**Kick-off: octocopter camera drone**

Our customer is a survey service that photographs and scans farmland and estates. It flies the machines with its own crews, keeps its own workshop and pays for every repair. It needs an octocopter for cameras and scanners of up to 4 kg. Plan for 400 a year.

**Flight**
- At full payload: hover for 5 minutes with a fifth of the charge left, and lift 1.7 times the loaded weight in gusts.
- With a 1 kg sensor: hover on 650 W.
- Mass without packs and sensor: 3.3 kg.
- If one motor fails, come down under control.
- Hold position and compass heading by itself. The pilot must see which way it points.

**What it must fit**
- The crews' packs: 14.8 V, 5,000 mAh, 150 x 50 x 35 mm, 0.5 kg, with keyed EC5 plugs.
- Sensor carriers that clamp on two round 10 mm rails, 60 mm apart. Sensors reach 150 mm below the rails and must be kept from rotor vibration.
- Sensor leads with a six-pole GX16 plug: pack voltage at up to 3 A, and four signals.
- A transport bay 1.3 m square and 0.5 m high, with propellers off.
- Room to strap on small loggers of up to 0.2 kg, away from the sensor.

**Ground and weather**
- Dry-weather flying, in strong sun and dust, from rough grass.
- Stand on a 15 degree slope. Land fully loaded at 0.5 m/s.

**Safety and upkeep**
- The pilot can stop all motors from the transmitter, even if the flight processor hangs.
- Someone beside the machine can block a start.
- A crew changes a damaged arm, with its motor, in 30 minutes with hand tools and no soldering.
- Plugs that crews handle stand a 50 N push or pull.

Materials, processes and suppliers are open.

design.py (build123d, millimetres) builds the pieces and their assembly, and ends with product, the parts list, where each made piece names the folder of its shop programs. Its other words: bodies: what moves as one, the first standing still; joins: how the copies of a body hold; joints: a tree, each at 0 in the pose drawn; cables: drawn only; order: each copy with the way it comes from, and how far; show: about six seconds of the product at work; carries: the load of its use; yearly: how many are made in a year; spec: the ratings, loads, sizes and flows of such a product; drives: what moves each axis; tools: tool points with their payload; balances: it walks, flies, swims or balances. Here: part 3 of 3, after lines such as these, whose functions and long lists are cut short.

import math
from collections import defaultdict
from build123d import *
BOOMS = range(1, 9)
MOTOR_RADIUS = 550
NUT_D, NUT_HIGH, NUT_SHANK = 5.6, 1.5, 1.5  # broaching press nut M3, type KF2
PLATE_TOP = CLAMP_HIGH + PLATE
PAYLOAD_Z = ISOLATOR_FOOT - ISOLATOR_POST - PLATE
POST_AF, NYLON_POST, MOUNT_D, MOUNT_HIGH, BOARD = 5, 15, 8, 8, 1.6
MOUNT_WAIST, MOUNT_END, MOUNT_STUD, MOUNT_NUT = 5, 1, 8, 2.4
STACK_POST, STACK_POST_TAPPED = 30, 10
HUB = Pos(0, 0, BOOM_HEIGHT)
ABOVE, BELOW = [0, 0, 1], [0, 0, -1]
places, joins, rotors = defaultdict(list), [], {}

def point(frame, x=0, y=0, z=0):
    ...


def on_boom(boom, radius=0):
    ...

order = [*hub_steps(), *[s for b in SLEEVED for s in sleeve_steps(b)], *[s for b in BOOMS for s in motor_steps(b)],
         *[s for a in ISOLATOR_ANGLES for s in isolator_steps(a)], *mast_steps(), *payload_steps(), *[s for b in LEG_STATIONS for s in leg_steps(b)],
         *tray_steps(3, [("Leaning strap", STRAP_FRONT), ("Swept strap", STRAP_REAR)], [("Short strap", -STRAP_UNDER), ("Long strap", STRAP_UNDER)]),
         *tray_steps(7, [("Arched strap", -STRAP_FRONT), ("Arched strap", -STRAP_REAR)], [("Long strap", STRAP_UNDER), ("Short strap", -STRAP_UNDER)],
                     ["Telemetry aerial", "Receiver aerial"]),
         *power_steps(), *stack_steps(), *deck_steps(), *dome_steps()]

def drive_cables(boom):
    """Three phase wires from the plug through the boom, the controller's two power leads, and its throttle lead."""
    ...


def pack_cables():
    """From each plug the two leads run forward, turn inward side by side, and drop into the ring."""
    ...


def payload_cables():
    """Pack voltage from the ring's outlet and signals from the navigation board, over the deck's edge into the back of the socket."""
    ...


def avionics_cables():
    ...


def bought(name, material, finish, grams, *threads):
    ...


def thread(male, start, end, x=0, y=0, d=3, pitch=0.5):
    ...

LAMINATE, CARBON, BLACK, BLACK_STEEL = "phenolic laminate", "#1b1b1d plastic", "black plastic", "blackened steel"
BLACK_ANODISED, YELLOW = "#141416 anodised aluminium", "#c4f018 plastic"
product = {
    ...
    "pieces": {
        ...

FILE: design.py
        "Stack post": bought("hexagon spacer M3 x 30, tapped 10 deep at both ends", "aluminium 6061-T6", BLACK_ANODISED, 1.4,
                             thread(False, 0, STACK_POST_TAPPED), thread(False, STACK_POST, STACK_POST - STACK_POST_TAPPED)),
        # On its four mounts the 35 g board stack sways at 14 Hz (1.2 mm a g), yaws at 20, bounces at 30 and rocks at 36, each by itself; the rotors hover at 58 Hz and more.
        "Rubber mount": bought("silicone gel mount 8 x 8 with two studs M3 x 8, 0.3 N/mm along and 0.07 N/mm across", "silicone", "black rubber", 1.5,
                               thread(True, 0, -MOUNT_STUD), thread(True, MOUNT_HIGH, MOUNT_HIGH + MOUNT_STUD)),
        "Wing nut": {"bought": "DIN315 M3"},
        "Press nut": bought("broaching press nut M3, type KF2", "free-cutting steel 11SMnPb30", "zinc steel", 0.3, thread(False, NUT_HIGH, -NUT_SHANK)),
        "Wave washer": {"bought": "DIN137 M3"},
        "Washer M3": {"bought": "ISO7089 M3", "finish": BLACK_STEEL},
        "Lock nut M3": {"bought": "ISO10511 M3"},
        # Every screw and stud that runs in metal takes low-strength threadlocker.
        **{f"Screw M3x{n}": {"bought": f"ISO4762 M3x{n}", "finish": BLACK_STEEL} for n in (35, 40, 45)},
        **{f"Screw M3x{n}": {"bought": f"ISO7380 M3x{n}", "finish": BLACK_STEEL} for n in (6, 8, 10, 20)},
    },
    "bodies": {"frame": ["Bottom plate-1"], **rotors},
    "joins": joins,
    "joints": [{"name": f"rotor {b}", "type": "hinge", "on": "frame", "moves": f"rotor {b}", "at": point(on_boom(b, MOTOR_RADIUS), z=PLATE_TOP),
                "axis": ABOVE if b % 2 else BELOW} for b in BOOMS],
    # 650 rpm/V gives 0.0147 N m an ampere: 22 A steady, and 34 A at the peak, which is the controllers' set limit.
    # With a 14 x 4.7 propeller a rotor lifts 7 N at 0.16 N m and 3,700 rpm, which hovers 5.8 kg; 11 N at 0.25 N m, which hovers 9 kg with the full payload;
    #   14 N at its rating; and 22 N at its peak and 6,500 rpm, twice the weight with the full payload. With 0.09 ohm that peak takes 13.1 V.
    "drives": [{"joint": f"rotor {b}", "by": [f"Motor base-{b}", f"Motor rotor-{b}"], "rated": 0.32, "peak": 0.5, "speed": 39000} for b in BOOMS],
    "tools": [{"on": "Payload plate-1", "at": point(HUB, z=PAYLOAD_Z), "payload_kg": 4}],
    "carries": [{"on": ["Payload plate-1"], "newtons": 40}],
    "balances": True,
    # Pack rail, 14.8 V (16.8 V full): 40 A in hover, 80 A with the full payload, 120 A at rated torque, 240 A for a few seconds at the peak. Two 4S 5,000 mAh packs,
    #   strapped on for flight, feed the distribution ring through the two polarised plugs and 10 AWG leads; a red and a black lead go on to each speed controller.
    #   As on other multirotors this rail has no fuse, which would drop the aircraft; the flight board's low-voltage failsafe guards the cells.
    # Motors 1 to 8: each on its own 40 A speed controller, by a plug and three 16 AWG phase wires inside its boom; no brake or encoder.
    # Payload rail, 14.8 V, 3 A: its own 4 A fuse and outlet on the ring, by the red lead to two poles of the payload socket. It shares nothing else with the avionics.
    # 5 V rail, 1 A: a fuse and the converter on the ring, with a 40 mOhm polymer output capacitor, by the feed lead (with the pack voltage sense) to the flight board,
    #   and through a 0.5 A resettable fuse and the link to the navigation board, GPS unit and telemetry radio.
    # 3.3 V rails: a regulator on each of these two boards, for processor, gyros, accelerometers, barometer and log memory.
    # Flight board: eight throttle leads, the receiver's four wires and the arming switch's two. A throttle lead reaches only the two sockets beside its tie,
    #   and these can't be swapped: odd booms have two-pole plugs, even booms three-pole ones.
    # Stop: the kill switch on the pilot's transmitter, well outside the propellers. The receiver's switched output shuts the throttle buffer past the processor,
    #   all eight throttles are pulled low, and the controllers cut their motors. The processor sees it too and disarms, so letting go starts nothing.
    # Arming switch: a ground interlock that starts nothing. Only while it is closed, and with the throttle at zero, does the processor take the transmitter's
    #   arming command and open the buffer. In flight it is not heeded, so a broken wire can't stop the motors.
    # Navigation board: the GPS lead down the mast, the telemetry radio's lead, and four guarded signals to the payload socket. A coax lead joins each radio to its aerial.
    # Programming: a JST SH socket on each of the two boards, a series that no lead of the harness has, so no 5 V lead can meet its 3.3 V pin.
    "cables": [*[c for b in BOOMS for c in drive_cables(b)], *pack_cables(), *payload_cables(), *avionics_cables()],
    "order": order,
    "show": [*[{"move": {f"rotor {b}": 360, f"rotor {b + 4}": 360}, "seconds": 0.6} for b in (1, 2, 3, 4)],
             {"move": {f"rotor {b}": 3600 for b in BOOMS}, "seconds": 3.6, "steady": True}],
    "spec": {"grams": 3300, "volts": 14.8, "watts": 650},
}
